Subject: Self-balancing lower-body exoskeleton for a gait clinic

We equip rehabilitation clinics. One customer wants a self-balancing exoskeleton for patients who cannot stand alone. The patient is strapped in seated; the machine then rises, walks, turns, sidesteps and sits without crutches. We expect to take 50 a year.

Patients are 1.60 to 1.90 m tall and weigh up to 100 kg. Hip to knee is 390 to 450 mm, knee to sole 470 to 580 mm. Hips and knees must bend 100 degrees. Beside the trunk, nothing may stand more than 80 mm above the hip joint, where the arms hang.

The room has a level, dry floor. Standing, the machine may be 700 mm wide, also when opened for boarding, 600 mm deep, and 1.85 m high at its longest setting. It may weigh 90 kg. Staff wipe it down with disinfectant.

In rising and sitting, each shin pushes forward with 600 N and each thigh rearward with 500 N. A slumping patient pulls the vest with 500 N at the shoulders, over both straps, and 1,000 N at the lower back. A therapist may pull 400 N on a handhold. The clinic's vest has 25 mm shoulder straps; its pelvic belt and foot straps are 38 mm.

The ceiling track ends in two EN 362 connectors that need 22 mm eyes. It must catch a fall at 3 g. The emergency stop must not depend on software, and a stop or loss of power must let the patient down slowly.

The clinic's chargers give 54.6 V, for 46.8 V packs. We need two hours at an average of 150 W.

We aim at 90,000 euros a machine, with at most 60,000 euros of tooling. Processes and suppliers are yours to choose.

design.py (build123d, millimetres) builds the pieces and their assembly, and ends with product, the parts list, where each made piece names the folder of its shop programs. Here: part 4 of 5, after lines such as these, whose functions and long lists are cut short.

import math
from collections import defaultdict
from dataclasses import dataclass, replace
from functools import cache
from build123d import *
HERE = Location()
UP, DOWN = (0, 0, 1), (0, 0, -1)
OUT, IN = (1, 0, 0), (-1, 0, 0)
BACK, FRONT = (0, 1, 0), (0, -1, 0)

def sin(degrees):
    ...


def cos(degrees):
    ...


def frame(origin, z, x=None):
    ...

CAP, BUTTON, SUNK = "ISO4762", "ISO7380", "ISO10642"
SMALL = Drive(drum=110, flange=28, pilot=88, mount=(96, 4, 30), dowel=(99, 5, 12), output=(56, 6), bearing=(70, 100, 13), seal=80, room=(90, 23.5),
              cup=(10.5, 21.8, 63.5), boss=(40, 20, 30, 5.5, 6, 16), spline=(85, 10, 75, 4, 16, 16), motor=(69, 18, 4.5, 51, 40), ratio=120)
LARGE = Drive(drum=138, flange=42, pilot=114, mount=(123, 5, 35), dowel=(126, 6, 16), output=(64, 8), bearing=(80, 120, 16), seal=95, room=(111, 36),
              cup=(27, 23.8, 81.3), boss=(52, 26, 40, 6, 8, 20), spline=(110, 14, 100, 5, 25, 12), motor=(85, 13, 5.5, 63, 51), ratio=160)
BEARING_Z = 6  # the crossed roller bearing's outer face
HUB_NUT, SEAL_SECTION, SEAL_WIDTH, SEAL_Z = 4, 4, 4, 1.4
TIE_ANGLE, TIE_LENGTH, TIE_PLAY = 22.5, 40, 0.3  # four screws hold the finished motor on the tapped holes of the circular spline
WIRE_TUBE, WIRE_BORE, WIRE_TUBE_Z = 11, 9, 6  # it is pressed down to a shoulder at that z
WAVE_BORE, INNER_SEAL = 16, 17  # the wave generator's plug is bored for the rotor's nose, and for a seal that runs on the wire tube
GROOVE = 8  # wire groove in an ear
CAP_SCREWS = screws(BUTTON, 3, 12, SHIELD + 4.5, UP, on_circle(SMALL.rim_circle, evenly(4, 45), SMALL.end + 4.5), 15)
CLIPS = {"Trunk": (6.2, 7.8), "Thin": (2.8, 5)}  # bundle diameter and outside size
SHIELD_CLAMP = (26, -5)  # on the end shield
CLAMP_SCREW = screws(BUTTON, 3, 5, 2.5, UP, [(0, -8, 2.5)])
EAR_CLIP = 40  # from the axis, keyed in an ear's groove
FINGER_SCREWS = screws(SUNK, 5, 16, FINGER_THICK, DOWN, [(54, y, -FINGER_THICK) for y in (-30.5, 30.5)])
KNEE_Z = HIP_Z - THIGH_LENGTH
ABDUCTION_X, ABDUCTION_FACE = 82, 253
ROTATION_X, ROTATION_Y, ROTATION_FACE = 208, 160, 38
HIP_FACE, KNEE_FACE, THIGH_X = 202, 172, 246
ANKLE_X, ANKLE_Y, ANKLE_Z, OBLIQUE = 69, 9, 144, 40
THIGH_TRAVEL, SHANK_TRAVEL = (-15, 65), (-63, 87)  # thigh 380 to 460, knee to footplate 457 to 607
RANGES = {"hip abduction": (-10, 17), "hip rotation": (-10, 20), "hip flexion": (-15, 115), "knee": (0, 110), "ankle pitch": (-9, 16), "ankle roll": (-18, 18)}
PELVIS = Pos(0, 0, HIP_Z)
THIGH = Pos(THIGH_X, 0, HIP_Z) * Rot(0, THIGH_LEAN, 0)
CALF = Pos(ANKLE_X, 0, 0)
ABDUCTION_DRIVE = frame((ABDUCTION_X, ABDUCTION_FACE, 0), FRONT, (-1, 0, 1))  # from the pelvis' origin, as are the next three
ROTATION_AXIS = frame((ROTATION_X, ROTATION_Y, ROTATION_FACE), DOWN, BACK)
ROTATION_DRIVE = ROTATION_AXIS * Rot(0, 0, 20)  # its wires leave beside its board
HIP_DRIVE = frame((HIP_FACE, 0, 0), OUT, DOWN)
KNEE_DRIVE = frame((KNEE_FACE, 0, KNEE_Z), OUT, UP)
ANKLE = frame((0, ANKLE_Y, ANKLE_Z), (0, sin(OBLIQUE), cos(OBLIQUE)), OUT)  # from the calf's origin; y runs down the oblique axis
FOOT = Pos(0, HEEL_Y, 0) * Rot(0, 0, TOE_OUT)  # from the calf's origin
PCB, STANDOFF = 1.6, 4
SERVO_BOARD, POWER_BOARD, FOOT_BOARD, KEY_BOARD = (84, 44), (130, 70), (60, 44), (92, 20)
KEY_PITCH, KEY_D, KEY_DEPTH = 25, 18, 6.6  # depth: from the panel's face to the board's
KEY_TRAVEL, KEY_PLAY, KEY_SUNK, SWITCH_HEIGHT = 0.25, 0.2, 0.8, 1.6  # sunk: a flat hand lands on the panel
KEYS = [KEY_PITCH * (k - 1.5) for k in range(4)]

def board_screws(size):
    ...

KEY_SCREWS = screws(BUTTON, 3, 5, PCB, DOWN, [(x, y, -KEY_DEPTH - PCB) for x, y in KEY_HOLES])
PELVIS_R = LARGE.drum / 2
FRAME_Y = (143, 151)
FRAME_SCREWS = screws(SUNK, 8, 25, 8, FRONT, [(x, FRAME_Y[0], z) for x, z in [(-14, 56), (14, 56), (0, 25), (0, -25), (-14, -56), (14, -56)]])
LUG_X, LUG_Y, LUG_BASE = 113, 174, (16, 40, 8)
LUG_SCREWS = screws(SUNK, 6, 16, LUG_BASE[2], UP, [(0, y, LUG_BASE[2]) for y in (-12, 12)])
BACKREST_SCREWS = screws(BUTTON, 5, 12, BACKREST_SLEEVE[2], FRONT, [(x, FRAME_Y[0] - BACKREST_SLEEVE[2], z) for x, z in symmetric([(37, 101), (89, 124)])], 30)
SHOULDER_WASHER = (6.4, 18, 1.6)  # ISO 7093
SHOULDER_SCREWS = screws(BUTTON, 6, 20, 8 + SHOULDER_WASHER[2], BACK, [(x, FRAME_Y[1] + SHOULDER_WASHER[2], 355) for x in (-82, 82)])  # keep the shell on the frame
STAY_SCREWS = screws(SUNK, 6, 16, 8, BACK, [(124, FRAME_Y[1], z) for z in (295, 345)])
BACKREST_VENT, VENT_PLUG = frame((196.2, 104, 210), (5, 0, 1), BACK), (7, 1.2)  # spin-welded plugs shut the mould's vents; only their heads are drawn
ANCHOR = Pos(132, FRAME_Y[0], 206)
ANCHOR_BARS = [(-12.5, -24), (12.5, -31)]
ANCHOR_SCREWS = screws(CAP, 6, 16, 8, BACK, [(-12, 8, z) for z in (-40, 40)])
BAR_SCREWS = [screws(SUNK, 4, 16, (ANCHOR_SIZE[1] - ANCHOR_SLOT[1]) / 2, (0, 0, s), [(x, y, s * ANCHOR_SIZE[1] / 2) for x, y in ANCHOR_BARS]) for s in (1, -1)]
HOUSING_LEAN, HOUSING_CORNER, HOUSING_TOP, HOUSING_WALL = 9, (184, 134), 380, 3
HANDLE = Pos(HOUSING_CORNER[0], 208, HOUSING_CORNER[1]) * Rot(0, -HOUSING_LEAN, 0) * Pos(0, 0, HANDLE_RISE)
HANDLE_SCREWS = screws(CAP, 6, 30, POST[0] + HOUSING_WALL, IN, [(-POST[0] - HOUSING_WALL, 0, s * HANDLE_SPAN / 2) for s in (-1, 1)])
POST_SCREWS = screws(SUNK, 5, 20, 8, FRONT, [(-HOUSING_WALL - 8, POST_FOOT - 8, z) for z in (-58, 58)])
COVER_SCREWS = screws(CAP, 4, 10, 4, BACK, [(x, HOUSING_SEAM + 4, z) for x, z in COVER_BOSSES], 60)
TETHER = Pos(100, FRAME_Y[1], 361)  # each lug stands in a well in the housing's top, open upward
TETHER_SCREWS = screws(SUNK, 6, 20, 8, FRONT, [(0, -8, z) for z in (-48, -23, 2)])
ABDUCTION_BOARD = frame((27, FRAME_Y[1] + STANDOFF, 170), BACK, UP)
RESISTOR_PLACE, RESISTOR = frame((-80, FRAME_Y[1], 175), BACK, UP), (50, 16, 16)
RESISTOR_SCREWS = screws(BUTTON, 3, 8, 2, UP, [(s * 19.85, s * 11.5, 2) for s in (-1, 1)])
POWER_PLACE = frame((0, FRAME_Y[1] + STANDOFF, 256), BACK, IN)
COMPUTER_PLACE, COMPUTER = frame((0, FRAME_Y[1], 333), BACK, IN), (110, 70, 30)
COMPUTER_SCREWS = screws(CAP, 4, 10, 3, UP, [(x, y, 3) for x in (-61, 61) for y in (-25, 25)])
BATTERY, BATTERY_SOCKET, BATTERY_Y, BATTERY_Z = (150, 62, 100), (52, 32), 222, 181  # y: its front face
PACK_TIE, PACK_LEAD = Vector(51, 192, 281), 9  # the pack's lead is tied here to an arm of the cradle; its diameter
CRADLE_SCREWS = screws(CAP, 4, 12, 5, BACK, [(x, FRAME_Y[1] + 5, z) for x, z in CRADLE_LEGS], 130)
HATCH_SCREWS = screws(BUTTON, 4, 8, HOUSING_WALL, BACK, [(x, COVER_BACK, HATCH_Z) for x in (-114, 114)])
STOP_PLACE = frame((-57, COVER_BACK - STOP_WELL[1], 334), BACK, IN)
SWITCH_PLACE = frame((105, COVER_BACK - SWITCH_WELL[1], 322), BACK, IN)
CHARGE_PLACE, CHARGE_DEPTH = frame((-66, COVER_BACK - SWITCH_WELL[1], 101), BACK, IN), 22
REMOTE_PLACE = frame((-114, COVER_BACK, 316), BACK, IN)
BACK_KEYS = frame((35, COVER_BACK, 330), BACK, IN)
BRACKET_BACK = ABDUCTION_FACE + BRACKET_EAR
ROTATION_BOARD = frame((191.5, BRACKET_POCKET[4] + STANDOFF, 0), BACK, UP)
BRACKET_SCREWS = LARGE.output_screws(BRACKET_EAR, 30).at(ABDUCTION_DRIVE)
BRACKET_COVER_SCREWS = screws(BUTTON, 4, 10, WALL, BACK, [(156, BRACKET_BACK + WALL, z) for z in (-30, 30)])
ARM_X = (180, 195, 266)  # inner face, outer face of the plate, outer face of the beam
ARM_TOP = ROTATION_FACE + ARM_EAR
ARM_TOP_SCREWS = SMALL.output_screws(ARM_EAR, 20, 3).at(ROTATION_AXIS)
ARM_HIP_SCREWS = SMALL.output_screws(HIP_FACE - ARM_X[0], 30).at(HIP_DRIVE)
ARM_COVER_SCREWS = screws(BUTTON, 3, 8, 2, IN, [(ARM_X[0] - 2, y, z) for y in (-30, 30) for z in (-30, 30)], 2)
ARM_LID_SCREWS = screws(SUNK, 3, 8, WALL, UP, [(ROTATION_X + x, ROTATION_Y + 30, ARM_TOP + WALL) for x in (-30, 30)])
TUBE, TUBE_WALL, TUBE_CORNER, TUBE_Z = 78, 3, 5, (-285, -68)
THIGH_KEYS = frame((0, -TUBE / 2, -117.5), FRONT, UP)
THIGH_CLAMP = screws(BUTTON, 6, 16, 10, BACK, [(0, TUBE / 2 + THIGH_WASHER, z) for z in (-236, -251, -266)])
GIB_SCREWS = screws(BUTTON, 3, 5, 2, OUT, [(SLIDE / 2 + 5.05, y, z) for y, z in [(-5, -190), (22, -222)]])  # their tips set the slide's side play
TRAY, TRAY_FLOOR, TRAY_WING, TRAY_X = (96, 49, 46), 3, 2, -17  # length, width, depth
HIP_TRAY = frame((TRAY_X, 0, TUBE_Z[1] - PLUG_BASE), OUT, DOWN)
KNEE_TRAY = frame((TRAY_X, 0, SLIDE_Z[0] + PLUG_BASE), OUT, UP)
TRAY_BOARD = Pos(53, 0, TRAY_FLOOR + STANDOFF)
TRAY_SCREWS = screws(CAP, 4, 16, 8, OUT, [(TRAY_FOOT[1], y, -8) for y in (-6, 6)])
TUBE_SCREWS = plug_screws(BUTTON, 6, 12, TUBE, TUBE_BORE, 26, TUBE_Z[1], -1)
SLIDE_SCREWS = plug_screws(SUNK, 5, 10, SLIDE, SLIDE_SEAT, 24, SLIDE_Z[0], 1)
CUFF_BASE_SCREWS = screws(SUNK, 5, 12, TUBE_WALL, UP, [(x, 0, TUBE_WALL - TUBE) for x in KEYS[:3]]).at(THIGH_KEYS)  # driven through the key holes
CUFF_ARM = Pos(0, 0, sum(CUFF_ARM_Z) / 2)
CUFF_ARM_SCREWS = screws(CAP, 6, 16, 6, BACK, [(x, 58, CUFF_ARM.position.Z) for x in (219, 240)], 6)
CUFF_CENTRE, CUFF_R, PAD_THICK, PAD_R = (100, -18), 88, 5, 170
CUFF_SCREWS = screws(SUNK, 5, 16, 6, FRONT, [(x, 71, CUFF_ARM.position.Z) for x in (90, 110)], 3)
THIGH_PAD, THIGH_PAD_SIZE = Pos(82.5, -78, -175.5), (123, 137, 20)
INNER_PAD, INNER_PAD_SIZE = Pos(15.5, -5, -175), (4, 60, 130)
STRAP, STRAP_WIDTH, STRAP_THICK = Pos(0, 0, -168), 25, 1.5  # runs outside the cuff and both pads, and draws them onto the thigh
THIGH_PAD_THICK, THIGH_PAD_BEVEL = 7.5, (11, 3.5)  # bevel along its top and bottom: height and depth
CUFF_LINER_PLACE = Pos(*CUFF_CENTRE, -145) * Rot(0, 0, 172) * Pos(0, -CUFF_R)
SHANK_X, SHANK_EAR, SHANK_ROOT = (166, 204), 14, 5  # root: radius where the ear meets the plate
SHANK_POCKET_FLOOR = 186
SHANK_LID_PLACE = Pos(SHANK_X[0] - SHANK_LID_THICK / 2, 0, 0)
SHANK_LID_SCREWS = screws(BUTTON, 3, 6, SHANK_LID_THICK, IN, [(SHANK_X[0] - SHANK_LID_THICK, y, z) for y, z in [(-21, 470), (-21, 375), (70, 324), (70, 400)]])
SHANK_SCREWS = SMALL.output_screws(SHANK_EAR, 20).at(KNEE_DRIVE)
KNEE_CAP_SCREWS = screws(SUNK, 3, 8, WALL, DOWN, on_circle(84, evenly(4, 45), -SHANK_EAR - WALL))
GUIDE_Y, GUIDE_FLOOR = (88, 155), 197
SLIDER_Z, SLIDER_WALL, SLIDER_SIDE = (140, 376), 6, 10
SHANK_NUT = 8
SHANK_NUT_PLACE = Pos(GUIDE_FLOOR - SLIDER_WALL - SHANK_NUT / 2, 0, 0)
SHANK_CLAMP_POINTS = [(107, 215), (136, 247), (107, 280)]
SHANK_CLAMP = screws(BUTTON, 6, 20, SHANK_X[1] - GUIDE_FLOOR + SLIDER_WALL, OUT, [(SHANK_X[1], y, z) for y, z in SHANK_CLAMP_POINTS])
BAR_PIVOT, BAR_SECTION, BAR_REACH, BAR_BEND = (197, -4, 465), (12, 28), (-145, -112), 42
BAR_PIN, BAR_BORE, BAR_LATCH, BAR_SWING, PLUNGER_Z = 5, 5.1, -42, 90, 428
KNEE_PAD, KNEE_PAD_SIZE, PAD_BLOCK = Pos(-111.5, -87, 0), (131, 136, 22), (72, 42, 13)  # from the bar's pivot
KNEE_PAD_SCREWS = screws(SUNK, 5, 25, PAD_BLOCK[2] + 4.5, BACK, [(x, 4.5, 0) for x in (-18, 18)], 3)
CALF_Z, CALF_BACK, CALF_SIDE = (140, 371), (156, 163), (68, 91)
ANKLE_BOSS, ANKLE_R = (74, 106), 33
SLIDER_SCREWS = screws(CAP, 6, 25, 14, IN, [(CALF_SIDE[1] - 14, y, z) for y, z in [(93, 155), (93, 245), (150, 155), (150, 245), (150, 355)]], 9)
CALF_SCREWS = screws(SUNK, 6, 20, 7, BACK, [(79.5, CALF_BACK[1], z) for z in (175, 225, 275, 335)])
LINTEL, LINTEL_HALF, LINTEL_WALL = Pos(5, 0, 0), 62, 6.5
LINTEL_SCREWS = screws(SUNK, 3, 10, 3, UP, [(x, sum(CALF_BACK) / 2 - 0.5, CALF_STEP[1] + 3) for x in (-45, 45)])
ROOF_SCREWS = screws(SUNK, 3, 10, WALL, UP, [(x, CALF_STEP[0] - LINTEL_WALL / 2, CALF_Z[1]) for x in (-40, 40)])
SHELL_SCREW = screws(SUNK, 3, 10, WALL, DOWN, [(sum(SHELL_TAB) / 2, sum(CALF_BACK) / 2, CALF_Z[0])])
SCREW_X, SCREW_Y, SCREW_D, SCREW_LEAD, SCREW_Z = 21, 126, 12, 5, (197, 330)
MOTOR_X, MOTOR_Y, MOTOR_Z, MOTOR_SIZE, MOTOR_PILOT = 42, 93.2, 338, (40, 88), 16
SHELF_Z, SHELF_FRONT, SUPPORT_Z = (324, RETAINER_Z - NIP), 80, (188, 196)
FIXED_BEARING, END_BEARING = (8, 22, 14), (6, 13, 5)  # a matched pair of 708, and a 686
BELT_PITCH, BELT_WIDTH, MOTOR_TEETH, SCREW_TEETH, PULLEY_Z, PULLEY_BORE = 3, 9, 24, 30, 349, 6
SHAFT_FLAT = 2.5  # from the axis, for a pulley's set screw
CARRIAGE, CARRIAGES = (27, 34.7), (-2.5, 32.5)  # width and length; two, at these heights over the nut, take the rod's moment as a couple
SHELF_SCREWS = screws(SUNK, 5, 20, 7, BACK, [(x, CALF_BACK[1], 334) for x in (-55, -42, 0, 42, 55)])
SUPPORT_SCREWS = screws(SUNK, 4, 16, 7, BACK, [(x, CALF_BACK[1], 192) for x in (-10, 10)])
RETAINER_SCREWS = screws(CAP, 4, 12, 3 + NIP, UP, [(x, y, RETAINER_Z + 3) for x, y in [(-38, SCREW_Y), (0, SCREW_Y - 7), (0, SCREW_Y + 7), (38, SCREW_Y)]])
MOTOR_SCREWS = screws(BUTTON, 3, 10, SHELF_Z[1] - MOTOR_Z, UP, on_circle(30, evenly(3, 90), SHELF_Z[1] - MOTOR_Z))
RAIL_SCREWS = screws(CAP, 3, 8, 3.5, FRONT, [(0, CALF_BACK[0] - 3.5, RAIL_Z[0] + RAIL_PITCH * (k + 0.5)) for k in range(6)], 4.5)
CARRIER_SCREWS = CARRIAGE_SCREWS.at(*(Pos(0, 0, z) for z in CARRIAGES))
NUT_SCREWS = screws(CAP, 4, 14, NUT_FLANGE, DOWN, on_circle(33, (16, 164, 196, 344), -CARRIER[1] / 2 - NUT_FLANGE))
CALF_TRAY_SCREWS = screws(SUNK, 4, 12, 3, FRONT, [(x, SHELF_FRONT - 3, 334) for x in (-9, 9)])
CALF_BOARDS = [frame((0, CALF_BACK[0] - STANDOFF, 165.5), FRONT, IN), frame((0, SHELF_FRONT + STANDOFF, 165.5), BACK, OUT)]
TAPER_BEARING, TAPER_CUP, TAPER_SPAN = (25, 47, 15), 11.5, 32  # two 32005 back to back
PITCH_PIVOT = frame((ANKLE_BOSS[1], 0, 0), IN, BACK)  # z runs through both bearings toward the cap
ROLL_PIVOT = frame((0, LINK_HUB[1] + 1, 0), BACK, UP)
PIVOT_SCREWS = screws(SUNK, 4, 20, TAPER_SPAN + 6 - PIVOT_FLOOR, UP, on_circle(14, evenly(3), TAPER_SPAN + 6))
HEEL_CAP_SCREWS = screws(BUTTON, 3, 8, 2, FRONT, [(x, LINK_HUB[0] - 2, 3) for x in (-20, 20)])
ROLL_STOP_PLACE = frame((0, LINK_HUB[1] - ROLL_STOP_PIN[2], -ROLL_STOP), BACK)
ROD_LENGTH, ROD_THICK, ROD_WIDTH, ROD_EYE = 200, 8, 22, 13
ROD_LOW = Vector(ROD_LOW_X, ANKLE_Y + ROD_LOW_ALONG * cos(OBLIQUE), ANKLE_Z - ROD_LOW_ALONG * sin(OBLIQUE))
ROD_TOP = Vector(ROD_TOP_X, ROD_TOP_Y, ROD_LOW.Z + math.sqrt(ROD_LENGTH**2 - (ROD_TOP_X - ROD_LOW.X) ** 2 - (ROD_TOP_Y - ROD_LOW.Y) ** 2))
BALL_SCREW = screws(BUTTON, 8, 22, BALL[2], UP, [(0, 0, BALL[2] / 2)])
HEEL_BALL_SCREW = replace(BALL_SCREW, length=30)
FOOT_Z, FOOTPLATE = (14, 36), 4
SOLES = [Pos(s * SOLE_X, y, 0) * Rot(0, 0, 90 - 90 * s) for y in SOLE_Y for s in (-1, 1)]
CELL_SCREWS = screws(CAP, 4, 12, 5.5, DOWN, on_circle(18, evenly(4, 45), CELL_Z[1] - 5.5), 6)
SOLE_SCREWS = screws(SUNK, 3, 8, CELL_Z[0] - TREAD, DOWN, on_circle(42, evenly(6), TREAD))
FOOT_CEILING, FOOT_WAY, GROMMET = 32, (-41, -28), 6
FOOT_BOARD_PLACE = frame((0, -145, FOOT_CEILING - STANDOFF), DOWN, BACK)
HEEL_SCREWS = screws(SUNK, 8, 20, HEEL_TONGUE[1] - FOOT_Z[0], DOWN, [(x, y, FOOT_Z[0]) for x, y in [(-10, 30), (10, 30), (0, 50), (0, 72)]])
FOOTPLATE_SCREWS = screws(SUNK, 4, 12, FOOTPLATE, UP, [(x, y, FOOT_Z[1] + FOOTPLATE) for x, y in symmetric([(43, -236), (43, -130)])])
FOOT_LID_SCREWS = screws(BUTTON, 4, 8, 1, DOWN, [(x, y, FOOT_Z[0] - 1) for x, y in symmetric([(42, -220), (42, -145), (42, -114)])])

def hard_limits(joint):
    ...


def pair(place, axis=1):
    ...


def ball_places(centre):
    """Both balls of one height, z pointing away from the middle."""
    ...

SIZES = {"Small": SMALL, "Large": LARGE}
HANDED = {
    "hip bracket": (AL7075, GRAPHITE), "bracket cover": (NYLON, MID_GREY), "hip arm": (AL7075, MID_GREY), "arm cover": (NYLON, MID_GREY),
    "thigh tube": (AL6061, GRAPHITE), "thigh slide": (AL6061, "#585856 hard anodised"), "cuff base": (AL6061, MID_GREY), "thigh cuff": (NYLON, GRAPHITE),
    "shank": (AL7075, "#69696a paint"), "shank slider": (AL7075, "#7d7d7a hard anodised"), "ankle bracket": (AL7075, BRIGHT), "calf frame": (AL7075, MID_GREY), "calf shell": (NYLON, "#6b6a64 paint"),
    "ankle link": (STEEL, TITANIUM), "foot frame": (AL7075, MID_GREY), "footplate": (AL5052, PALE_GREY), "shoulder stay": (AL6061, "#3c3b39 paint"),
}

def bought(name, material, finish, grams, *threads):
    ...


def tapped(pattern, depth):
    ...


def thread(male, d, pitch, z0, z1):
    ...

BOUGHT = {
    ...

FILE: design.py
    "Power switch": bought("latching push-button switch 16 mm, 60 V 1 A, flat head with 12 V ring light, solder lugs", "stainless steel", "stainless steel", 14, thread(True, 16, 1, -9.5, -0.5)),
    "Panel nut": bought("panel nut M16 x 1", "pa6", "grey plastic", 1.5, thread(False, 16, 1, -6, -2)),
    "Remote socket": bought("panel socket M8, 4 pins, solder cups", "brass", "nickel", 5, thread(True, 8, 0.5, -9, -0.5)),
    "Charge socket": bought("push-pull panel socket 16 mm, 3 female contacts, 10 A, 250 V, 5000 matings, solder cups", "brass", "nickel", 20, thread(True, 16, 1, -9.5, -0.5)),
    "Socket nut": bought("panel nut M8 x 0.5", "brass", "nickel", 1, thread(False, 8, 0.5, -5.5, -HOUSING_WALL)),
    "Brake resistor": bought("aluminium-housed braking resistor 6.8 ohm, 1 kJ pulse, with leads", "aluminium", "aluminium", 32),
    **{f"{size} clip": bought(f"self-adhesive cable clip {bundle} mm", "PA6", "white plastic", outside / 32) for size, (bundle, outside) in CLIPS.items()},
    **{name: bought("tactile switch 5.2 x 5.2 x 1.6, surface mount, 5 N", "pa6", "steel", grams) for name, grams in (("Key switch", 0.05), ("Key switch plunger", 0.005))},
    "Trunk clamp": bought("nylon P-clip 6 mm, 8 wide, M3", "PA6", "black plastic", 0.4),
    "Inner seal": bought(f"shaft seal {WIRE_TUBE} x {INNER_SEAL} x {SEAL_WIDTH}, NBR", "rubber NBR", "black rubber", 0.7),
    "Grommet": bought(f"rubber strain relief grommet, {GROMMET} mm hole", "rubber", "black rubber", 0.4),
}
for size, reducer, motor, grams in (
        ("Small", "strain wave reducer, high-torque cup component set 25, 120 to 1, 87 N m, 217 N m peak", "frameless torque motor 70 x 18, bore 40, 48 V, 1.25 N m, 3.5 N m peak, 3600 rpm", (210, 84, 126, 200, 150, 290, 95)),
        ("Large", "strain wave reducer, cup set 32 with plain bored plug, 160 to 1, 137 N m, 372 N m peak", "frameless servo motor 85 x 13, bore 51, 48 V, 1.4 N m, 4.3 N m peak, 2900 rpm", (445, 178, 267, 400, 300, 335, 105))):
    s = SIZES[size]
    rollers = "crossed roller bearing {} x {} x {}, split outer ring".format(*s.bearing)
    for (name, unit, finish), mass in zip((("circular spline", reducer, "grey steel"), ("flexspline", reducer, "bright steel"), ("wave generator", reducer, "bright steel"), ("roller outer ring", rollers, "ground steel"),
                                           ("roller inner ring", rollers, "ground steel"), ("stator", motor, "copper"), ("rotor", motor, "nickel")), grams):
        BOUGHT[f"{size} {name}"] = bought(unit, "steel", finish, mass)
    BOUGHT[f"{size} circular spline"]["threads"] = tapped(s.tie_screws, s.spline[1])
    BOUGHT[f"{size} lip seal"] = bought(f"shaft seal {s.seal} x {s.seal + 2 * SEAL_SECTION} x {SEAL_WIDTH}, NBR", "rubber NBR", "black rubber", 5)
PLANNED_THREADS = {f"{size} {name}": t for size, s in SIZES.items() for name, t in {
    "gear housing": thread(False, s.bearing[1] + 2, 1, 0.5, BEARING_Z - 1), "ring nut": thread(True, s.bearing[1] + 2, 1, 0.8, BEARING_Z),
    "output hub": thread(True, s.bearing[0], 1, s.shoulder + 0.5, s.shoulder + HUB_NUT), "hub nut": thread(False, s.bearing[0], 1, s.shoulder, s.shoulder + HUB_NUT)}.items()}

# ================================================================ Putting it together
PLACES, BODIES, SCREW_KINDS = defaultdict(list), defaultdict(list), {}
ORDER, JOINS, JOINTS, STOPS, LOOPS, COUPLES, DRIVES, HARNESSES = [], [], [], [], [], [], [], []
NAMED = {}  # copies that the wiring and the joints refer to


class Bench:
    """Lists copies and their steps of assembly. Places are given as for the left side, from the origin of a link."""

    def __init__(self, side, origin=HERE, steps=ORDER):
        self.side, self.origin, self.steps = side, origin, steps
        self.sign = -1 if side == "right" else 1

    def at(self, place):
        return Bench(self.side, self.origin * place, self.steps)

    def aside(self):
        return Bench(self.side, self.origin, [])

    def name(self, name):
        return name if name == "pelvis" else f"{self.side} {name}"

    def point(self, *xyz):
        p = (self.origin * Pos(*xyz)).position
        return [round(v, 4) for v in (self.sign * p.X, p.Y, p.Z)]

    def points(self, *points):
        return [self.point(p) for p in points]

    def way(self, direction):
        return [round((a - b) / 1000, 6) for a, b in zip(self.point(Vector(direction) * 1000), self.point(0, 0, 0))]

    def axis(self, direction):
        return [self.sign * v for v in self.way(direction)]

    def copy(self, piece, body, place=HERE, across=1):
        if piece in HANDED:
            piece, across = f"{self.side.capitalize()} {piece}", 0
        PLACES[piece].append(pair(self.origin * place, across)[self.side == "right"])
        name = f"{piece}-{len(PLACES[piece])}"
        BODIES[self.name(body)].append(name)
        return name

    def step(self, names, way, travel):
        self.steps.append({"put": names, "from": self.way(way), "travel": travel})
        return names

    def put(self, piece, body, way, travel, place=HERE, across=1, **joins):
        name = self.step([self.copy(piece, body, place, across)], way, travel)[0]
        JOINS.extend([name, other, how] for how, other in joins.items())
        return name

    def bring(self, group, name, way, travel):
        self.steps.append({"group": self.name(name), "steps": group.steps})
        self.step([f"@{self.name(name)}"], way, travel)

    def fasten(self, pattern, body, travel=None):
        piece = f"{ {CAP: 'Cap', BUTTON: 'Button', SUNK: 'Countersunk'}[pattern.kind]} screw M{pattern.d}x{pattern.length}"
        SCREW_KINDS[piece] = pattern.kind, pattern.d, pattern.length
        ways = defaultdict(list)
        for place in pattern.seats:
            ways[tuple(round(v, 6) for v in Plane(place).z_dir)].append(self.copy(piece, body, place))
        return [name for way, names in ways.items() for name in self.step(names, way, travel or pattern.length + pattern.sink + 2)]

    def bearing(self, piece, outer_body, inner_body, way, travel, place=HERE):
        return self.step([self.copy(f"{piece} outer ring", outer_body, place), self.copy(f"{piece} inner ring", inner_body, place)], way, travel)

    def board(self, name, piece, size, body):
        NAMED[self.name(name)] = self.put(piece, body, UP, 50)
        self.fasten(board_screws(size), body)

    def clip(self, name, body, on, at, up, along, size="Trunk", travel=9):
        copy = self.put(f"{size} clip", body, up, travel, frame(at, up, along), glue=on)
        self.hold(name, copy, Vector(at) + Vector(up) * CLIPS[size][1] / 2, along)

    def hold(self, name, copy, at, along):
        NAMED[self.name(name)] = {"by": copy, "at": self.point(at), "along": self.way(along)}

    def joint(self, name, kind, on, moves, at, axis, travel=None, **more):
        JOINTS.append({"name": self.name(name), "type": kind, "on": self.name(on), "moves": self.name(moves), "at": self.point(at),
                       "axis": self.way(axis) if kind == "slide" else self.axis(axis), **({"range": travel} if travel else {}), **more})


def cartridge(bench, size, joint, fixed, output, hub_bench=None):
    """Builds a drive aside, its housing on one body and its hub, which may stand turned, on another, and returns it as a group."""
    s, spin, drive = SIZES[size], f"{joint} rotor", bench.aside()
    unmirrored = Rot(0, 0, (bench.sign - 1) * TIE_ANGLE)  # both legs take the same cartridge
    housing = drive.put(f"{size} gear housing", fixed, UP, 10)
    flange = (hub_bench or bench).aside()
    hub = flange.put(f"{size} output hub", output, UP, 10)
    flange.bearing(f"{size} roller", fixed, output, UP, 30)
    flange.put(f"{size} hub nut", output, UP, 15)
    tube = flange.put(f"{size} wire tube", output, UP, 30, press=hub)
    cup = flange.put(f"{size} flexspline", output, UP, 70)
    flange.put(f"{size} clamp ring", output, UP, 70)
    flange.fasten(s.cup_screws, output)
    drive.bring(flange, f"{joint} output", DOWN, 100)
    nut = drive.put(f"{size} ring nut", fixed, DOWN, 12)
    drive.put(f"{size} lip seal", fixed, DOWN, 12, Pos(0, 0, SEAL_Z), press=nut)  # its rubber case is drawn as fitted
    drive.put(f"{size} circular spline", fixed, UP, 50)  # slides over the flexspline while that is still round
    drive.fasten(s.spline_screws.at(unmirrored), fixed)
    motor = bench.aside()
    case = motor.put(f"{size} motor housing", fixed, UP, 10)
    winding = motor.put(f"{size} stator", fixed, UP, 40, glue=case)
    outer, inner = motor.bearing("Rotor bearing", fixed, spin, UP, 40, Pos(0, 0, s.motor_z + 1.6))
    armature = bench.aside()
    shaft = armature.put(f"{size} rotor shaft", spin, UP, 10)
    magnets = armature.put(f"{size} rotor", spin, UP, 30, glue=shaft)
    _, rear_inner = armature.bearing("Rotor bearing", fixed, spin, UP, 20, Pos(0, 0, s.rim - 12))
    motor.bring(armature, f"{joint} armature", UP, 50)
    motor.put(f"{size} end shield", fixed, UP, 20)
    motor.fasten(s.shield_screws, fixed)
    motor.put("Motor code ring", spin, UP, 15, Pos(0, 0, s.end), glue=shaft)
    wave = motor.put(f"{size} wave generator", spin, DOWN, 15, press=shaft)
    motor.put("Inner seal", spin, DOWN, 10, frame((0, 0, s.spline_z + SEAL_WIDTH), DOWN), press=wave)
    drive.bring(motor, f"{joint} motor", UP, 50)  # the wave generator goes in last, turned slowly
    drive.fasten(s.tie_screws.at(unmirrored), fixed)
    drive.put("Output code ring", output, UP, 10, Pos(0, 0, s.end), glue=tube)
    reader = drive.put("Encoder reader", fixed, UP, 10, Pos(0, 0, s.end))
    drive.put("Trunk guide", fixed, UP, 10, Pos(0, 0, s.end))
    drive.fasten(s.reader_screws, fixed)
    clamp = drive.at(Pos(*SHIELD_CLAMP, s.end))
    clamp.hold(f"{joint} clamp", clamp.put("Trunk clamp", fixed, UP, 9, across=0), (0, 0, CLIPS["Trunk"][1] / 2), OUT)
    clamp.fasten(CLAMP_SCREW, fixed)
    for pin, place in zip(("dowel", "diamond pin"), s.dowels[::bench.sign]):
        drive.put(f"{size} {pin}", fixed, UP, 12, place, press=housing)
    JOINS.extend([[outer, case, "glue"], [inner, shaft, "press"], [rear_inner, shaft, "press"]])
    NAMED[bench.name(joint)] = {"bench": bench, "size": s, "stator": winding, "rotor": magnets, "reader": reader, "wave": wave, "cup": cup, "fixed": fixed, "housing": housing}
    return drive


def stop_finger(bench, body):
    bench.put("Stop finger", body, DOWN, 15)
    bench.fasten(FINGER_SCREWS, body)


def rotary_axis(leg, joint, on, moves, sense, rated, peak, speed):
    """A driven hinge on a cartridge's axis, with the rotor that follows it."""
    unit = NAMED[leg.name(joint)]
    unit["bench"].joint(joint, "hinge", on, moves, (0, 0, BEARING_Z + 6), sense, RANGES[joint])
    unit["bench"].joint(f"{joint} rotor", "hinge", unit["fixed"], f"{joint} rotor", (0, 0, unit["size"].stack_z), sense)
    COUPLES.append({"follows": leg.name(f"{joint} rotor"), "drive": leg.name(joint), "ratio": unit["size"].ratio * (-1 if unit["fixed"] == on else 1), "between": [unit["wave"], unit["cup"]], "unit": True})
    DRIVES.append({"joint": leg.name(joint), "by": [unit["stator"], unit["rotor"]], "rated": rated, "peak": peak, "speed": speed, "brake": False})


def key_pad(bench, name, body, panel):
    """Four keys in a carrier that is bonded behind a panel, with their board."""
    pad = bench.aside()
    pad.put("Key carrier", body, UP, 5, glue=panel)
    board = NAMED[bench.name(name)] = pad.put("Key board", body, DOWN, 10, Pos(0, 0, -KEY_DEPTH - PCB))
    pad.fasten(KEY_SCREWS, body)
    for k, x in enumerate(KEYS, 1):
        spot, moves = pad.at(Pos(x, 0)), f"key {k}"
        switch, plunger = spot.step([spot.copy("Key switch", body, Pos(0, 0, -KEY_DEPTH)), spot.copy("Key switch plunger", moves, Pos(0, 0, -KEY_DEPTH))], UP, 10)
        key = spot.put("Key", moves, UP, 10)
        JOINS.append([switch, board, "solder"])
        spot.joint(moves, "slide", body, moves, (0, 0, -1.5), DOWN, [-KEY_PLAY, KEY_TRAVEL], holds_by=[switch, plunger])  # in its play the key leaves the plunger
        STOPS.extend({"joint": bench.name(moves), "at": at, "between": meet} for at, meet in ((-KEY_PLAY, [key, panel]), (KEY_TRAVEL, [plunger, switch])))
    return pad


def build_hip(leg):
    hip = leg.at(PELVIS)
    seat = hip.at(ABDUCTION_DRIVE)
    seat.bring(cartridge(seat, "Large", "hip abduction", "pelvis", "hip bracket"), "abduction drive", DOWN, 70)
    seat.fasten(LARGE.mount_screws, "pelvis")
    hip.put("Belt lug", "pelvis", UP, 10, Pos(LUG_X, LUG_Y, PELVIS_R))
    hip.fasten(LUG_SCREWS.at(Pos(LUG_X, LUG_Y, PELVIS_R)), "pelvis")

    bracket = hip.put("hip bracket", "hip bracket", BACK, 160)
    hip.fasten(BRACKET_SCREWS, "hip bracket")
    hip.clip("bracket ear clip", "hip bracket", bracket, (ABDUCTION_X + EAR_CLIP + 5, BRACKET_BACK - GROOVE, 0), BACK, OUT)
    hip.at(ROTATION_BOARD).board("hip rotation board", "Servo board", SERVO_BOARD, "hip bracket")
    seat = hip.at(ROTATION_DRIVE)
    seat.bring(cartridge(seat, "Small", "hip rotation", "hip bracket", "hip arm", hip.at(ROTATION_AXIS)), "rotation drive", DOWN, 100)
    seat.fasten(SMALL.mount_screws, "hip bracket")
    stop_finger(hip.at(ROTATION_AXIS), "hip bracket")

    arm = NAMED[leg.name("arm")] = hip.put("hip arm", "hip arm", UP, 110)
    hip.fasten(ARM_TOP_SCREWS, "hip arm")
    hip.clip("arm top clip", "hip arm", arm, (ROTATION_X, ROTATION_Y - EAR_CLIP, ARM_TOP - GROOVE), UP, FRONT)
    hip.clip("arm ear clip", "hip arm", arm, (ARM_X[0] + GROOVE, EAR_CLIP, 0), IN, FRONT)


def build_thigh(leg):
    hip, thigh = leg.at(PELVIS), leg.at(THIGH)
    heads = {}
    for name, joint, body, output, drive, tray, clip in (("hip", "hip flexion", "thigh", "hip arm", PELVIS * HIP_DRIVE, HIP_TRAY, 66), ("knee", "knee", "lower thigh", "shank", KNEE_DRIVE, KNEE_TRAY, 58)):
        head = heads[name] = leg.aside()
        head.at(THIGH).put(f"{name.capitalize()} head", body, UP, 10)
        seat, shelf = head.at(drive), head.at(THIGH * tray)
        seat.bring(cartridge(seat, "Small", joint, body, output), f"{name} drive", DOWN, 100)
        seat.fasten(SMALL.mount_screws, body)
        stop_finger(seat, body)
        channel = shelf.put("Board tray", body, OUT, 25)
        shelf.fasten(TRAY_SCREWS, body)
        shelf.at(TRAY_BOARD).board(f"{joint} board", "Servo board", SERVO_BOARD, body)
        shelf.clip(f"{name} tray clip", body, channel, (clip, TRAY_WING - TRAY[1] / 2, TRAY[2] - 5), BACK, OUT)
        shelf.clip(f"{name} encoder clip", body, channel, (54, TRAY[1] / 2 - TRAY_WING, 30), FRONT, OUT, "Thin")
    leg.bring(heads["hip"], "hip head", OUT, 90)
    hip.fasten(ARM_HIP_SCREWS, "hip arm")

    tubes = thigh.aside()
    tube = tubes.put("thigh tube", "thigh", UP, 10)
    tubes.put("cuff base", "thigh", BACK, 10)
    tubes.fasten(CUFF_BASE_SCREWS, "thigh", TUBE + 15)
    keys = tubes.at(THIGH_KEYS)
    keys.bring(key_pad(keys, "key board", "thigh", tube), "key pad", DOWN, 10)
    tubes.steps[-1] = {"put": tubes.steps[-1]["put"], "path": [[10 * v for v in thigh.way(BACK)], [110 * v for v in thigh.way(UP)]]}
    slide = tubes.put("thigh slide", "lower thigh", DOWN, 190)
    plate = tubes.put("Thigh nut plate", "thigh", DOWN, 100, across=0)
    tubes.put("Thigh washer plate", "thigh", BACK, 10, across=0)
    upper, _, lower = tubes.fasten(THIGH_CLAMP, "thigh")
    tubes.fasten(GIB_SCREWS, "thigh")
    thigh.bring(tubes, "thigh tubes", DOWN, 130)
    thigh.fasten(TUBE_SCREWS, "thigh")
    thigh.bring(heads["knee"], "knee head", DOWN, 130)
    thigh.fasten(SLIDE_SCREWS, "lower thigh")
    rotary_axis(leg, "hip abduction", "pelvis", "hip bracket", UP, 137, 372, 60)
    rotary_axis(leg, "hip rotation", "hip bracket", "hip arm", DOWN, 87, 217, 60)
    rotary_axis(leg, "hip flexion", "hip arm", "thigh", DOWN, 87, 217, 180)
    thigh.joint("thigh length", "slide", "thigh", "lower thigh", (0, 0, TUBE_Z[0] + 30), DOWN, THIGH_TRAVEL, holds_by=[plate, slide])
    STOPS.extend({"joint": leg.name("thigh length"), "at": at, "between": [slide, stop]} for at, stop in zip(THIGH_TRAVEL, (lower, upper)))
    rotary_axis(leg, "knee", "lower thigh", "shank", UP, 87, 217, 180)


def build_foot(calf):
    foot = calf.at(FOOT).aside()
    plate = foot.put("foot frame", "foot", UP, 10)
    foot.at(FOOT_BOARD_PLACE).board("foot board", "Foot board", FOOT_BOARD, "foot")
    grommet = foot.put("Grommet", "foot", UP, 10, Pos(*FOOT_WAY, FOOT_Z[1]), snap=plate)
    NAMED[calf.name("foot grommet")] = {"by": grommet, "at": foot.point(*FOOT_WAY, FOOT_Z[1]), "along": DOWN}
    return foot


def taper_pair(pivot, housing, outer_body, inner_body):
    """The shim pack between the inner rings is picked for the preload."""
    for place, way in ((HERE, DOWN), (frame((0, 0, TAPER_SPAN), DOWN), UP)):
        if way == UP:
            pivot.put("Shim pack", inner_body, UP, 30)
        outer, _ = pivot.bearing("Taper bearing", outer_body, inner_body, way, 30, place)
        JOINS.append([outer, housing, "press"])
        pivot.put("Taper seal", inner_body, way, 12, place)

def build_calf(leg):
    """The calf with both actuators, the ankle and the foot, as a group."""
    calf = leg.at(CALF).aside()
    sides = (("outer", 1), ("inner", -1))
    back = calf.put("calf frame", "calf", UP, 10)
    calf.clip("calf frame clip", "calf", back, (58, CALF_BACK[0], 250), FRONT, DOWN)
    calf.clip("calf board clip", "calf", back, (39, CALF_BACK[0], 206), FRONT, (-1, 0, -4))
    for name, s in sides:
        calf.step([calf.copy("Rail", "calf", Pos(s * SCREW_X, 0), 0)], FRONT, 10)
        calf.fasten(RAIL_SCREWS.at(Pos(s * SCREW_X, 0)), "calf")
        for z in CARRIAGES:
            calf.put("Rail carriage", f"{name} nut", UP, 130, Pos(s * SCREW_X, SCREW_Y, ROD_TOP.Z + z), 0)
        nut = calf.at(Pos(s * SCREW_X, SCREW_Y, ROD_TOP.Z))
        nut.put("Nut carrier", f"{name} nut", FRONT, 10, across=0)
        nut.fasten(CARRIER_SCREWS, f"{name} nut")
    calf.put("Motor shelf", "calf", FRONT, 20, across=0)
    calf.fasten(SHELF_SCREWS, "calf")
    spindles, support = {}, calf.aside()
    block = support.put("Screw support", "calf", UP, 10, across=0)
    for name, s in sides:
        axis, nut = Pos(s * SCREW_X, SCREW_Y), calf.at(Pos(s * SCREW_X, SCREW_Y, ROD_TOP.Z))
        spindles[name] = calf.step([calf.copy("Ball screw", f"{name} screw", axis, 0), nut.copy("Ball nut", f"{name} nut")], DOWN, 230)
        nut.fasten(NUT_SCREWS, f"{name} nut")
        calf.bearing("Fixed bearing", "calf", f"{name} screw", UP, 45, axis * Pos(0, 0, SCREW_Z[1]))
        calf.put("Lock nut", f"{name} screw", UP, 30, axis)
        outer, inner = support.bearing("End bearing", "calf", f"{name} screw", UP, 10, axis * Pos(0, 0, SUPPORT_Z[1] - END_BEARING[2]))
        JOINS.extend([[outer, block, "press"], [inner, spindles[name][0], "press"]])
    calf.bring(support, "screw support", DOWN, 60)
    calf.fasten(SUPPORT_SCREWS, "calf")
    calf.put("Bearing retainer", "calf", UP, 30, across=0)
    calf.fasten(RETAINER_SCREWS, "calf")
    motors = {}
    for name, s in sides:
        motor, spindle = calf.at(Pos(s * MOTOR_X, MOTOR_Y, MOTOR_Z)), calf.at(Pos(s * SCREW_X, SCREW_Y, PULLEY_Z))
        motors[name] = motor.step([motor.copy("Ankle motor", "calf", across=0), motor.copy("Ankle motor shaft", f"{name} motor", across=0)], DOWN, 35)
        NAMED[leg.name(f"{name} motor")] = motors[name][0]
        motor.fasten(MOTOR_SCREWS, "calf")  # drawn tight once the belt is taut
        shaft = motor.at(Pos(0, 0, PULLEY_Z - MOTOR_Z))
        driven = spindle.put("Screw pulley", f"{name} screw", UP, 25, across=0)
        belt = calf.put("Belt", "calf", UP, 25, frame((s * MOTOR_X, MOTOR_Y, PULLEY_Z), UP, (s * (SCREW_X - MOTOR_X), SCREW_Y - MOTOR_Y, 0)))
        pulleys = [shaft.put("Motor pulley", f"{name} motor", UP, 25, across=0), driven]
        for bench, body in ((shaft, f"{name} motor"), (spindle, f"{name} screw")):
            bench.put("Set screw", body, FRONT, 8, frame((0, -SHAFT_FLAT - 5, 2.5), FRONT))
        COUPLES.extend([{"follows": leg.name(f"{name} screw"), "drive": leg.name(f"{name} nut"), "ratio": -360 / SCREW_LEAD, "between": spindles[name], "unit": True},
                        {"follows": leg.name(f"{name} motor"), "drive": leg.name(f"{name} screw"), "between": pulleys, "belt": belt}])
    calf.put("Calf lintel", "calf", UP, 10, LINTEL, 0)
    calf.fasten(LINTEL_SCREWS.at(LINTEL), "calf")
    calf.at(CALF_BOARDS[0]).board("outer ankle board", "Servo board", SERVO_BOARD, "calf")
    tray = calf.aside()
    tray.clip("calf tray clip", "calf", tray.put("Calf tray", "calf", UP, 10, across=0), (-45.2, SHELF_FRONT, 152), BACK, DOWN, "Thin")
    tray.at(CALF_BOARDS[1]).board("inner ankle board", "Servo board", SERVO_BOARD, "calf")
    calf.bring(tray, "calf tray", FRONT, 30)
    calf.fasten(CALF_TRAY_SCREWS, "calf")
    for (name, s), low, top in zip(sides, ball_places(ROD_LOW), ball_places(ROD_TOP)):
        along = (top.position - low.position).normalized()
        rod = calf.at(frame(low.position, along.cross(Vector(s, 0, 0)).cross(along), along)).aside()
        bar = rod.put("Push rod", f"{name} rod", UP, 10)
        for x, place, body in ((0, low, "foot"), (ROD_LENGTH, top, f"{name} nut")):
            race, _ = rod.step([rod.copy("Rod ball race", f"{name} rod", Pos(x, 0)), calf.copy("Rod ball", body, place)], UP, 15)
            JOINS.append([race, bar, "press"])
        calf.bring(rod, f"{name} rod", (s, 0, 0), 6)
        calf.fasten(BALL_SCREW.at(top), f"{name} nut")
        calf.joint(f"{name} nut", "slide", "calf", f"{name} nut", (s * SCREW_X, SCREW_Y, ROD_TOP.Z), UP, [-44, 32])
        calf.joint(f"{name} screw", "hinge", "calf", f"{name} screw", (s * SCREW_X, SCREW_Y, SCREW_Z[1]), (0, 0, leg.sign))
        calf.joint(f"{name} motor", "hinge", "calf", f"{name} motor", (s * MOTOR_X, MOTOR_Y, MOTOR_Z), (0, 0, leg.sign))
        calf.joint(f"{name} rod", "ball", f"{name} nut", f"{name} rod", top.position, along, [-20, 20])
        LOOPS.append({"between": [leg.name(f"{name} rod"), leg.name("foot")], "at": calf.point(low.position), "axis": OUT, "type": "ball"})

    ankle = calf.aside()
    bracket = ankle.put("ankle bracket", "calf", UP, 10)
    slider = ankle.put("shank slider", "calf", OUT, 10, CALF.inverse())
    ankle.fasten(SLIDER_SCREWS, "calf")
    ankle.clip("slider clip", "calf", slider, (CALF_SIDE[1] + 9, GUIDE_Y[1] - SLIDER_SIDE, 275), FRONT, UP)
    pitch, roll, link = ankle.at(ANKLE * PITCH_PIVOT), ankle.at(ANKLE * ROLL_PIVOT), ankle.at(ANKLE)
    taper_pair(pitch, bracket, "calf", "ankle link")
    fork = link.put("ankle link", "ankle link", (0, sin(OBLIQUE), -cos(OBLIQUE)), 80)
    pitch.put("Pitch pin", "ankle link", DOWN, 45, press=fork)
    pitch.put("Pivot cap", "ankle link", UP, 20)
    pitch.fasten(PIVOT_SCREWS, "ankle link")
    roll.put("Roll pin", "ankle link", DOWN, 62, press=fork)
    link.put("Roll stop pin", "ankle link", BACK, 25, ROLL_STOP_PLACE, press=fork)
    link.put("Heel cap", "ankle link", FRONT, 10, across=0)
    link.fasten(HEEL_CAP_SCREWS, "ankle link")
    roll.put("Shim ring", "ankle link", UP, 40)
    heel = calf.aside()
    taper_pair(heel.at(ANKLE * ROLL_PIVOT), heel.put("Heel bracket", "foot", UP, 10, across=0), "foot", "ankle link")
    roll.bring(heel, "heel", UP, 45)
    roll.put("Pivot cap", "ankle link", UP, 20)
    roll.fasten(PIVOT_SCREWS, "ankle link")
    calf.bring(ankle, "ankle", FRONT, 160)
    calf.fasten(CALF_SCREWS, "calf")
    calf.fasten(HEEL_BALL_SCREW.at(*ball_places(ROD_LOW)), "foot")

    NAMED[leg.name("slider")] = slider
    calf.joint("ankle pitch", "hinge", "calf", "ankle link", (sum(ANKLE_BOSS) / 2, ANKLE_Y, ANKLE_Z), IN, RANGES["ankle pitch"])
    STOPS.extend({"joint": leg.name("ankle pitch"), "at": at, "between": [fork, bracket]} for at in hard_limits("ankle pitch"))
    roll.joint("ankle roll", "hinge", "ankle link", "foot", (0, 0, TAPER_SPAN / 2), DOWN, RANGES["ankle roll"])
    for joint, other, motor, rated, peak, speed in (("ankle pitch", "ankle roll", "outer", 83, 250, 190), ("ankle roll", "ankle pitch", "inner", 40, 120, 90)):  # each figure takes both motors
        DRIVES.append({"joint": leg.name(joint), "with": leg.name(other), "by": motors[motor], "rated": rated, "peak": peak, "speed": speed, "brake": False})
    calf.bring(build_foot(calf), "foot", DOWN, 30)
    calf.fasten(HEEL_SCREWS, "foot")
    for k, place in enumerate(SOLES):
        sole = calf.at(FOOT * place)
        NAMED[leg.name(f"cell {k}")] = sole.put("Load cell", "foot", DOWN, 12)
        sole.fasten(CELL_SCREWS, "foot")
    return calf


def build_shank(leg):
    plate_with_bar = leg.aside()
    shank = plate_with_bar.put("shank", "shank", UP, 10)
    bar = plate_with_bar.put("Knee bar", "knee bar", FRONT, 70, Pos(BAR_PIVOT), 2)
    plate_with_bar.put("Hinge pin", "shank", UP, 70, Pos(BAR_PIVOT) * Pos(0, 0, -20), press=shank)
    leg.bring(plate_with_bar, "shank", IN, 45)
    leg.fasten(SHANK_SCREWS, "shank")
    leg.clip("shank ear clip", "shank", shank, (KNEE_FACE - SHANK_EAR + GROOVE, 0, KNEE_Z - EAR_CLIP), IN, DOWN)
    leg.clip("shank pocket clip", "shank", shank, (SHANK_POCKET_FLOOR, 0, 410), IN, DOWN, travel=30)
    leg.clip("shank bend clip", "shank", shank, (SHANK_POCKET_FLOOR, 50, 368), IN, (0, 5, -2), travel=30)
    leg.put("Shank lid", "shank", IN, 10, SHANK_LID_PLACE, 0)
    leg.fasten(SHANK_LID_SCREWS, "shank")
    first = len(JOINTS)
    calf = build_calf(leg)
    plate = calf.put("Shank nut plate", "shank", UP, 175, CALF.inverse() * SHANK_NUT_PLACE, 0)
    calf.at(CALF.inverse()).clip("nut plate clip", "shank", plate, (GUIDE_FLOOR - SLIDER_WALL - SHANK_NUT, 103, 296), IN, DOWN)
    leg.bring(calf, "calf", DOWN, 210)
    _, middle, _ = leg.fasten(SHANK_CLAMP, "shank")
    slider = NAMED[leg.name("slider")]
    leg.joint("shank length", "slide", "shank", "calf", (GUIDE_FLOOR, *SHANK_CLAMP_POINTS[1]), DOWN, SHANK_TRAVEL, holds_by=[plate, slider])
    JOINTS.insert(first, JOINTS.pop())
    STOPS.extend({"joint": leg.name("shank length"), "at": at, "between": [slider, middle]} for at in SHANK_TRAVEL)

    pivot = leg.at(Pos(BAR_PIVOT))
    pad = pivot.at(KNEE_PAD)
    pad.put("Pad block", "knee bar", BACK, 10, across=2)
    NAMED[leg.name("knee pad")] = pad.put("Knee pad", "knee bar", BACK, 10, across=2)
    pad.fasten(KNEE_PAD_SCREWS, "knee bar")
    pad.put("Knee liner", "knee bar", BACK, 20, Pos(0, PAD_THICK), 2, glue=NAMED[leg.name("knee pad")])
    latch = leg.at(frame((BAR_PIVOT[0], BAR_PIVOT[1] + BAR_LATCH, PLUNGER_Z), DOWN))
    body, pin = latch.step([latch.copy("Plunger body", "shank"), latch.copy("Plunger pin", "knee latch")], UP, 32)
    latch.joint("knee latch", "slide", "shank", "knee latch", (0, 0, 0), UP, [0, 6], holds_by=[body, pin])
    pivot.joint("knee bar", "hinge", "shank", "knee bar", (0, 0, 0), UP, [0, BAR_SWING], after={leg.name("knee latch"): 6}, holds_by=[pin, bar])
    STOPS.append({"joint": leg.name("knee bar"), "at": BAR_SWING, "between": [bar, shank]})


def cover_leg(leg):
    hip, thigh, calf = leg.at(PELVIS), leg.at(THIGH), leg.at(CALF)
    for drive, body in ((PELVIS * ROTATION_DRIVE, "hip bracket"), (PELVIS * HIP_DRIVE, "thigh"), (KNEE_DRIVE, "lower thigh")):
        leg.at(drive).put("Drum cap", body, UP, 40)
        leg.at(drive).fasten(CAP_SCREWS, body)
    hip.put("bracket cover", "hip bracket", BACK, 95)
    hip.fasten(BRACKET_COVER_SCREWS, "hip bracket")
    hip.put("arm cover", "hip arm", UP, 115)
    hip.fasten(ARM_COVER_SCREWS, "hip arm")
    hip.fasten(ARM_LID_SCREWS, "hip arm")
    leg.at(KNEE_DRIVE).put("Knee cap", "shank", DOWN, 12)
    leg.at(KNEE_DRIVE).fasten(KNEE_CAP_SCREWS, "shank")
    calf.put("calf shell", "calf", FRONT, 170)
    calf.fasten(ROOF_SCREWS.at(LINTEL), "calf")
    calf.fasten(SHELL_SCREW, "calf")
    foot = calf.at(FOOT)
    NAMED[leg.name("footplate")] = foot.put("footplate", "foot", UP, 8)
    foot.fasten(FOOTPLATE_SCREWS, "foot")
    foot.put("Foot lid", "foot", DOWN, 10, across=0)
    foot.fasten(FOOT_LID_SCREWS, "foot")
    for place in SOLES:
        pad = foot.at(place).put("Sole pad", "foot", DOWN, 10)
        foot.at(place).fasten(SOLE_SCREWS, "foot")
        foot.at(place).put("Tread", "foot", DOWN, 10, glue=pad)
    hip.put("Cuff arm", "thigh", BACK, 10, CUFF_ARM, 2)
    hip.fasten(CUFF_ARM_SCREWS, "thigh")
    cuff = NAMED[leg.name("cuff")] = hip.put("thigh cuff", "thigh", FRONT, 10)
    hip.fasten(CUFF_SCREWS, "thigh")
    strap = hip.copy("Thigh strap", "thigh", STRAP, 2)
    ORDER.append({"put": [strap], "in_place": "wound"})
    JOINS.append([strap, cuff, "glue"])  # hook-and-loop tape holds the strap to the cuff and to both pads
    inner, front = hip.copy("Inner pad", "thigh", INNER_PAD), hip.copy("Thigh pad", "thigh", THIGH_PAD, 0)
    for pad in (inner, front):
        ORDER.append({"put": [pad], "along": strap})
        JOINS.append([pad, strap, "glue"])
    hip.put("Cuff liner", "thigh", FRONT, 20, CUFF_LINER_PLACE, 0, glue=cuff)
    hip.put("Inner liner", "thigh", OUT, 10, INNER_PAD * Pos(INNER_PAD_SIZE[0] / 2, 0), glue=inner)
    hip.put("Thigh liner", "thigh", BACK, 20, THIGH_PAD * Pos(0, THIGH_PAD_THICK), 0, glue=front)


def build_back(legs):
    back, halves = Bench("back", PELVIS), [leg.at(PELVIS) for leg in legs]
    plate = back.put("Back frame", "pelvis", FRONT, 10)
    back.fasten(FRAME_SCREWS, "pelvis")
    for half in halves:
        half.at(ABDUCTION_BOARD).board("hip abduction board", "Servo board", SERVO_BOARD, "pelvis")
        half.put("Tether lug", "pelvis", BACK, 10, TETHER, 0)
        half.fasten(TETHER_SCREWS.at(TETHER), "pelvis")
        half.clip("frame trunk clip", "pelvis", plate, (39, FRAME_Y[1], 90), BACK, UP)
        half.clip("frame clip", "pelvis", plate, (52, FRAME_Y[1], 110), BACK, UP, "Thin")
        half.at(HANDLE).put("Handle post", "pelvis", BACK, 20, across=2)
        half.at(HANDLE).fasten(POST_SCREWS, "pelvis")
    back.at(POWER_PLACE).board("power board", "Power board", POWER_BOARD, "pelvis")
    NAMED["computer"] = back.put("Computer", "pelvis", BACK, 40, COMPUTER_PLACE)
    back.fasten(COMPUTER_SCREWS.at(COMPUTER_PLACE), "pelvis")
    NAMED["brake resistor"] = back.put("Brake resistor", "pelvis", BACK, 20, RESISTOR_PLACE)
    back.fasten(RESISTOR_SCREWS.at(RESISTOR_PLACE), "pelvis")
    for half in halves:
        anchor = half.at(ANCHOR).aside()
        anchor.put("Anchor frame", "pelvis", UP, 10, across=2)
        anchor.step([anchor.copy("Anchor bar", "pelvis", Pos(x, y)) for x, y in ANCHOR_BARS], FRONT, 30)
        for pattern in BAR_SCREWS:
            anchor.fasten(pattern, "pelvis")
        half.bring(anchor, "strap anchor", FRONT, 20)
        half.at(ANCHOR).fasten(ANCHOR_SCREWS, "pelvis")
        half.put("shoulder stay", "pelvis", FRONT, 20)
        half.fasten(STAY_SCREWS, "pelvis")
    rest = back.aside()
    shell = rest.put("Backrest", "pelvis", UP, 10)
    for piece, pattern in (("Backrest sleeve", BACKREST_SCREWS), ("Backrest insert", SHOULDER_SCREWS)):
        for place in pattern.seats:
            rest.put(piece, "pelvis", BACK, 15, place * Pos(0, 0, -pattern.grip), press=shell)
    for place in pair(BACKREST_VENT):
        rest.at(place).put("Vent plug", "pelvis", UP, 8, weld=shell)
    back.bring(rest, "backrest", FRONT, 50)
    back.fasten(BACKREST_SCREWS, "pelvis")
    back.step([back.copy("Shoulder washer", "pelvis", place * Pos(0, 0, -SHOULDER_WASHER[2])) for place in SHOULDER_SCREWS.seats], BACK, 10)
    back.fasten(SHOULDER_SCREWS, "pelvis")
    housing = back.put("Back housing", "pelvis", BACK, 170)
    for half in halves:
        half.at(HANDLE).put("Handle", "pelvis", OUT, 20, across=2)
        half.at(HANDLE).fasten(HANDLE_SCREWS, "pelvis")
    cradle = back.aside()
    holder = cradle.put("Battery cradle", "pelvis", UP, 10)
    NAMED[back.name("pack tie")] = {"tie": holder, "at": back.point(PACK_TIE), "along": BACK, "after": "@back cradle"}
    for name, x, z, along in (("cradle clip", 8, 228, UP), ("switch clip", 90, 228, OUT), ("remote clip", -90, 228, IN), ("charge clip", -8, 150, DOWN)):
        cradle.clip(name, "pelvis", holder, (x, BATTERY_Y - 3, z), FRONT, along, "Thin")
        NAMED[back.name(name)]["after"] = "@back cradle"
    back.bring(cradle, "cradle", BACK, 100)
    back.fasten(CRADLE_SCREWS, "pelvis")
    lid = back.aside()
    cover = lid.put("Back cover", "pelvis", UP, 10)
    for bench, pattern, holder in ((back, COVER_SCREWS, housing), (lid, HATCH_SCREWS, cover)):
        inserts = bench.step([bench.copy("Insert", "pelvis", s * Pos(0, 0, -pattern.grip)) for s in pattern.seats], BACK, 12)
        JOINS.extend([insert, holder, "press"] for insert in inserts)  # knurled, and melted in
    NAMED["stop button"] = lid.put("Stop button", "pelvis", BACK, 60, STOP_PLACE)
    lid.put("Panel nut", "pelvis", FRONT, 35, STOP_PLACE)
    NAMED["power switch"] = lid.put("Power switch", "pelvis", BACK, 40, SWITCH_PLACE)
    lid.put("Panel nut", "pelvis", FRONT, 60, SWITCH_PLACE)
    NAMED["charge socket"] = lid.put("Charge socket", "pelvis", BACK, 40, CHARGE_PLACE)
    lid.put("Panel nut", "pelvis", FRONT, 60, CHARGE_PLACE)
    NAMED["remote socket"] = lid.put("Remote socket", "pelvis", BACK, 20, REMOTE_PLACE)
    lid.put("Socket nut", "pelvis", FRONT, 60, REMOTE_PLACE)
    lid.at(BACK_KEYS).bring(key_pad(lid.at(BACK_KEYS), "therapist board", "pelvis", cover), "therapist keys", DOWN, 60)
    back.bring(lid, "cover", BACK, 60)
    back.fasten(COVER_SCREWS, "pelvis")
    NAMED["battery"] = back.put("Battery", "pelvis", BACK, 80, Pos(0, BATTERY_Y, BATTERY_Z))
    back.put("Battery hatch", "pelvis", BACK, 20, snap=cover)
    back.fasten(HATCH_SCREWS, "pelvis")


def build_robot():
    legs = [Bench("left"), Bench("right")]
    ORDER.append({"put": [legs[0].copy("Pelvis beam", "pelvis", PELVIS)]})
    for leg in legs:
        build_hip(leg)
        build_thigh(leg)
        build_shank(leg)
        cover_leg(leg)
    build_back(legs)
    for leg in legs:
        wire_hip(leg)
        wire_thigh(leg)
        wire_shank(leg)
    wire_back(legs)


# ================================================================ Wiring
# Rails: 46.8 V (54.6 V full) from the pack, fused 40 A, through the main transistors; each leg's trunk is fused 20 A, to which the controller limits it, and runs on five AWG20 and five 5 A contacts a pole.
#   Above 56.5 V a chopper burns braking energy in the brake resistor.
#   The pack is charged in place at 54.6 V, 3 A, through a 5 A fuse and diodes that keep the socket dead. A link in the charger's plug holds RUN down.
#   12 V, 3 A, on a transistor of its own, feeds the computer, buzzer, ring light and, fused 0.5 A, the socket for hand remote and trunk sensor, which share a CAN line with the pack.
#   RUN takes it through a diode and 470 ohms: 24 mA into a short, and nothing back from 48 V.
#   Each servo board makes its own 12 V (gates), 5 V (encoder, foot) and 3.3 V.
# Each of the twelve motors has a servo board (7 A, 20 A peak) on its own link, so no motor or encoder lead crosses a joint: two in the back, one in each hip bracket, two in each thigh, two in each calf.
#   Through each drive its fine-stranded wires lie loose, without braid or screen, and are clamped with the joint at mid-travel. Each leg parts at a plug pair in its hip arm.
# The stop button has two channels, neither through a processor: one contact turns the main transistors off, the other drops RUN, which shuts every gate driver down.
# There are no brakes. Three transistors on each servo board short its winding, so that the robot sinks slowly into its overhead tether, unless that board has RUN, its gate supply and its controller's consent.
#   A controller starts without consent, and gives it only when the therapist has reset the robot at its keys.
# Key pads hang on the nearest servo board. Load cells and inertial unit are read by the foot board, at the end of the CAN line.
TRUNK_AMPS, TRUNK_WAYS = 20, 5  # contacts and wires in parallel on each pole
TRUNK_PINS = "+48V " * TRUNK_WAYS + "CANH RUN " + "GND " * TRUNK_WAYS + "CANL"
TRUNK_PLUG = f"Micro-Fit 2x{TRUNK_WAYS + 2}"
MOTOR_PINS, ENCODER_PINS, KEY_PINS, FOOT_PINS = "U V W", "+5V CLK DATA1 DATA2 GND", "+3V3 KEY1 KEY2 KEY3 KEY4 GND", "+5V CANH CANL GND"
PACK_PINS, STATUS_PINS, SWITCH_PINS, STOP_PINS, RESISTOR_PINS = "GND PACK", "A_CANH A_CANL", "PULL GND LAMP", "RUN_FEED RUN ARM PULL", "+48V DUMP"
COMPUTER_PINS, REMOTE_PINS = "+12V L_CANH R_CANH A_CANH ALARM GND L_CANL R_CANL A_CANL LAMP", "+12V_OUT A_CANH GND A_CANL"
CHARGE_PINS = "CHARGER INHIBIT GND"
COLOURS = ("brown", "yellow", "blue", "white", "grey", "violet", "green", "orange", "pink", "white")
CUT_LENGTHS = {  # free lengths from end to hold, in order
    "abduction motor": [145], "abduction encoder": [126, 100], "abduction trunk": [75, 85, 185, 105], "rotation motor": [105], "rotation encoder": [145], "rotation trunk": [122, 159, 125], "hip trunk": [70, 165, 102],
    "hip motor": [100], "hip encoder": [148, 37], "knee motor": [106], "knee encoder": [150, 37], "thigh keys": [100], "thigh trunk": [74, 230, 50], "shank trunk": [106, 159, 115, 75, 105, 190, 115, 50, 70],
    "outer ankle motor": [113], "outer ankle encoder": [128], "inner ankle motor": [103], "inner ankle encoder": [113], "calf trunk": [95], "foot lead": [120, 155, 140],
    "heel cell 1": [122], "heel cell 2": [125], "toe cell 1": [115], "toe cell 2": [115], "feed": [46], "pack lead": [95, 35], "charge lead": [150, 140], "status lead": [120],
    "switch lead": [90, 148], "computer lead": [135], "stop lead": [148], "resistor lead": [85], "remote lead": [105, 150], "therapist keys": [85, 190],
}


def cell_pins(k):
    return f"+2V5 P{k} N{k} GND"


def sided(pins, side):
    """The nets as the power board names them for one side."""
    letter = side[0].upper()
    return pins.replace("+48V", f"+48V_{letter}").replace("CAN", f"{letter}_CAN")


def wires(pins, size="AWG28 {} PTFE", amps=0.1, first_pins=None):
    rows = []
    for pin, (here, there) in enumerate(zip((first_pins or pins).split(), pins.split()), 1):
        colour = "black" if there == "GND" else "red" if there[0] == "+" or "PACK" in there else COLOURS[(pin - 1) % len(COLOURS)]
        rows.append([here if here == there else f"{here}>{there}", f"a.{pin}", f"b.{pin}", size.format(colour), amps])
    return rows


def motor_wires():
    return wires(MOTOR_PINS, "AWG18 {} PTFE", 7)


def run(leg, name, holds, *way):
    """Ends, clips and points in turn, with the free lengths put in."""
    lengths, via = iter(CUT_LENGTHS.get(name, [])), []
    for stop in way[:-1]:
        via.append(stop)
        if isinstance(stop, str):
            via.append(next(lengths, 0))
            if leg.name(stop) in NAMED:
                holds[stop] = NAMED[leg.name(stop)]
    return via + [way[-1]]


def cable(leg, name, after, first, second, rows, *way, cover=None):
    holds = {}
    via = run(leg, name, holds, "a", *way, "b")
    HARNESSES.append({"name": leg.name(name).capitalize(), "after": after, "ends": {"a": first, "b": second}, "holds": holds, "runs": [{"via": via, "cover": cover} if cover else via], "wires": rows})
    return HARNESSES[-1]


def trunk(leg, name, after, first, second, *way, first_pins=None, loose=None):
    """loose: the holds at both ends of a drive, between which it has no braid."""
    power, signal = (wires(TRUNK_PINS, size, amps, first_pins) for size, amps in (("AWG20 {} flex PTFE", TRUNK_AMPS / TRUNK_WAYS), ("AWG26 {} flex PTFE", 0.1)))
    nets = TRUNK_PINS.split()
    rows = [row for row, net in zip(power, nets) if net in ("+48V", "GND")] + [signal[nets.index("RUN")]]
    harness = cable(leg, name, after, first, second, rows, *way, cover="braid")
    cores = [[signal[pin - 1][0], str(pin), str(pin), colour, 0.05] for pin, colour in ((nets.index("CANH") + 1, "white"), (nets.index("CANL") + 1, "blue"))]
    harness["cables"] = [{"kind": "2x0.14 twisted pair robot cable, PTFE", "d": 1.8, "from": "a", "to": "b", "cores": cores}]
    if loose:
        via = harness["runs"][0]["via"]
        start, stop = map(via.index, loose)
        harness["runs"] = [{"via": via[:start + 1], "cover": "braid"}, via[start:stop + 1], {"via": via[stop:], "cover": "braid"}]


def plug(leg, board, ref, **more):
    name = NAMED[leg.name(f"{board} board")]
    parallel = {"keyed": "both trunk sockets are in parallel"}
    servo = {"J1": parallel, "J2": parallel, "J3": {"fitted_in_place": True}}.get(ref, {}) if name.startswith("Servo") else {}
    return {"board": name, "ref": ref, **servo, **more}


def end(bench, on, by, at, out, row, **more):
    return {"on": on, "by": by, "at": bench.point(at), "out": bench.way(out), "row": bench.way(row), **more}


def drive_leads(leg, joint):
    """A cartridge's bench, and where its motor and encoder leads start."""
    unit = NAMED[leg.name(joint)]
    drive, s = unit["bench"], unit["size"]
    return drive, end(drive, unit["stator"], "lead", (s.motor[0] / 2 - 2.2, 0, s.rim - 3), OUT, BACK, pitch=2), end(drive, unit["reader"], "lead", (12, 5, s.end), (1, 0.2, 1), BACK, pitch=0.8)


def through_drive(leg, joint):
    """The trunk's way from a cartridge's wire notch, over its end shield and down its tube."""
    unit = NAMED[leg.name(joint)]
    drive, top = unit["bench"], unit["size"].end
    notch = [(57, -7, 66), (48, -6, 73), (40, -5, 80)] if unit["size"] is SMALL else [(58, -3, 98.5)]
    return [*drive.points(*notch), f"{joint} clamp", *drive.points((13, -3, top + 7), (3, -1, top + 4), (0, 0, top - 8), (0, 0, 10))]
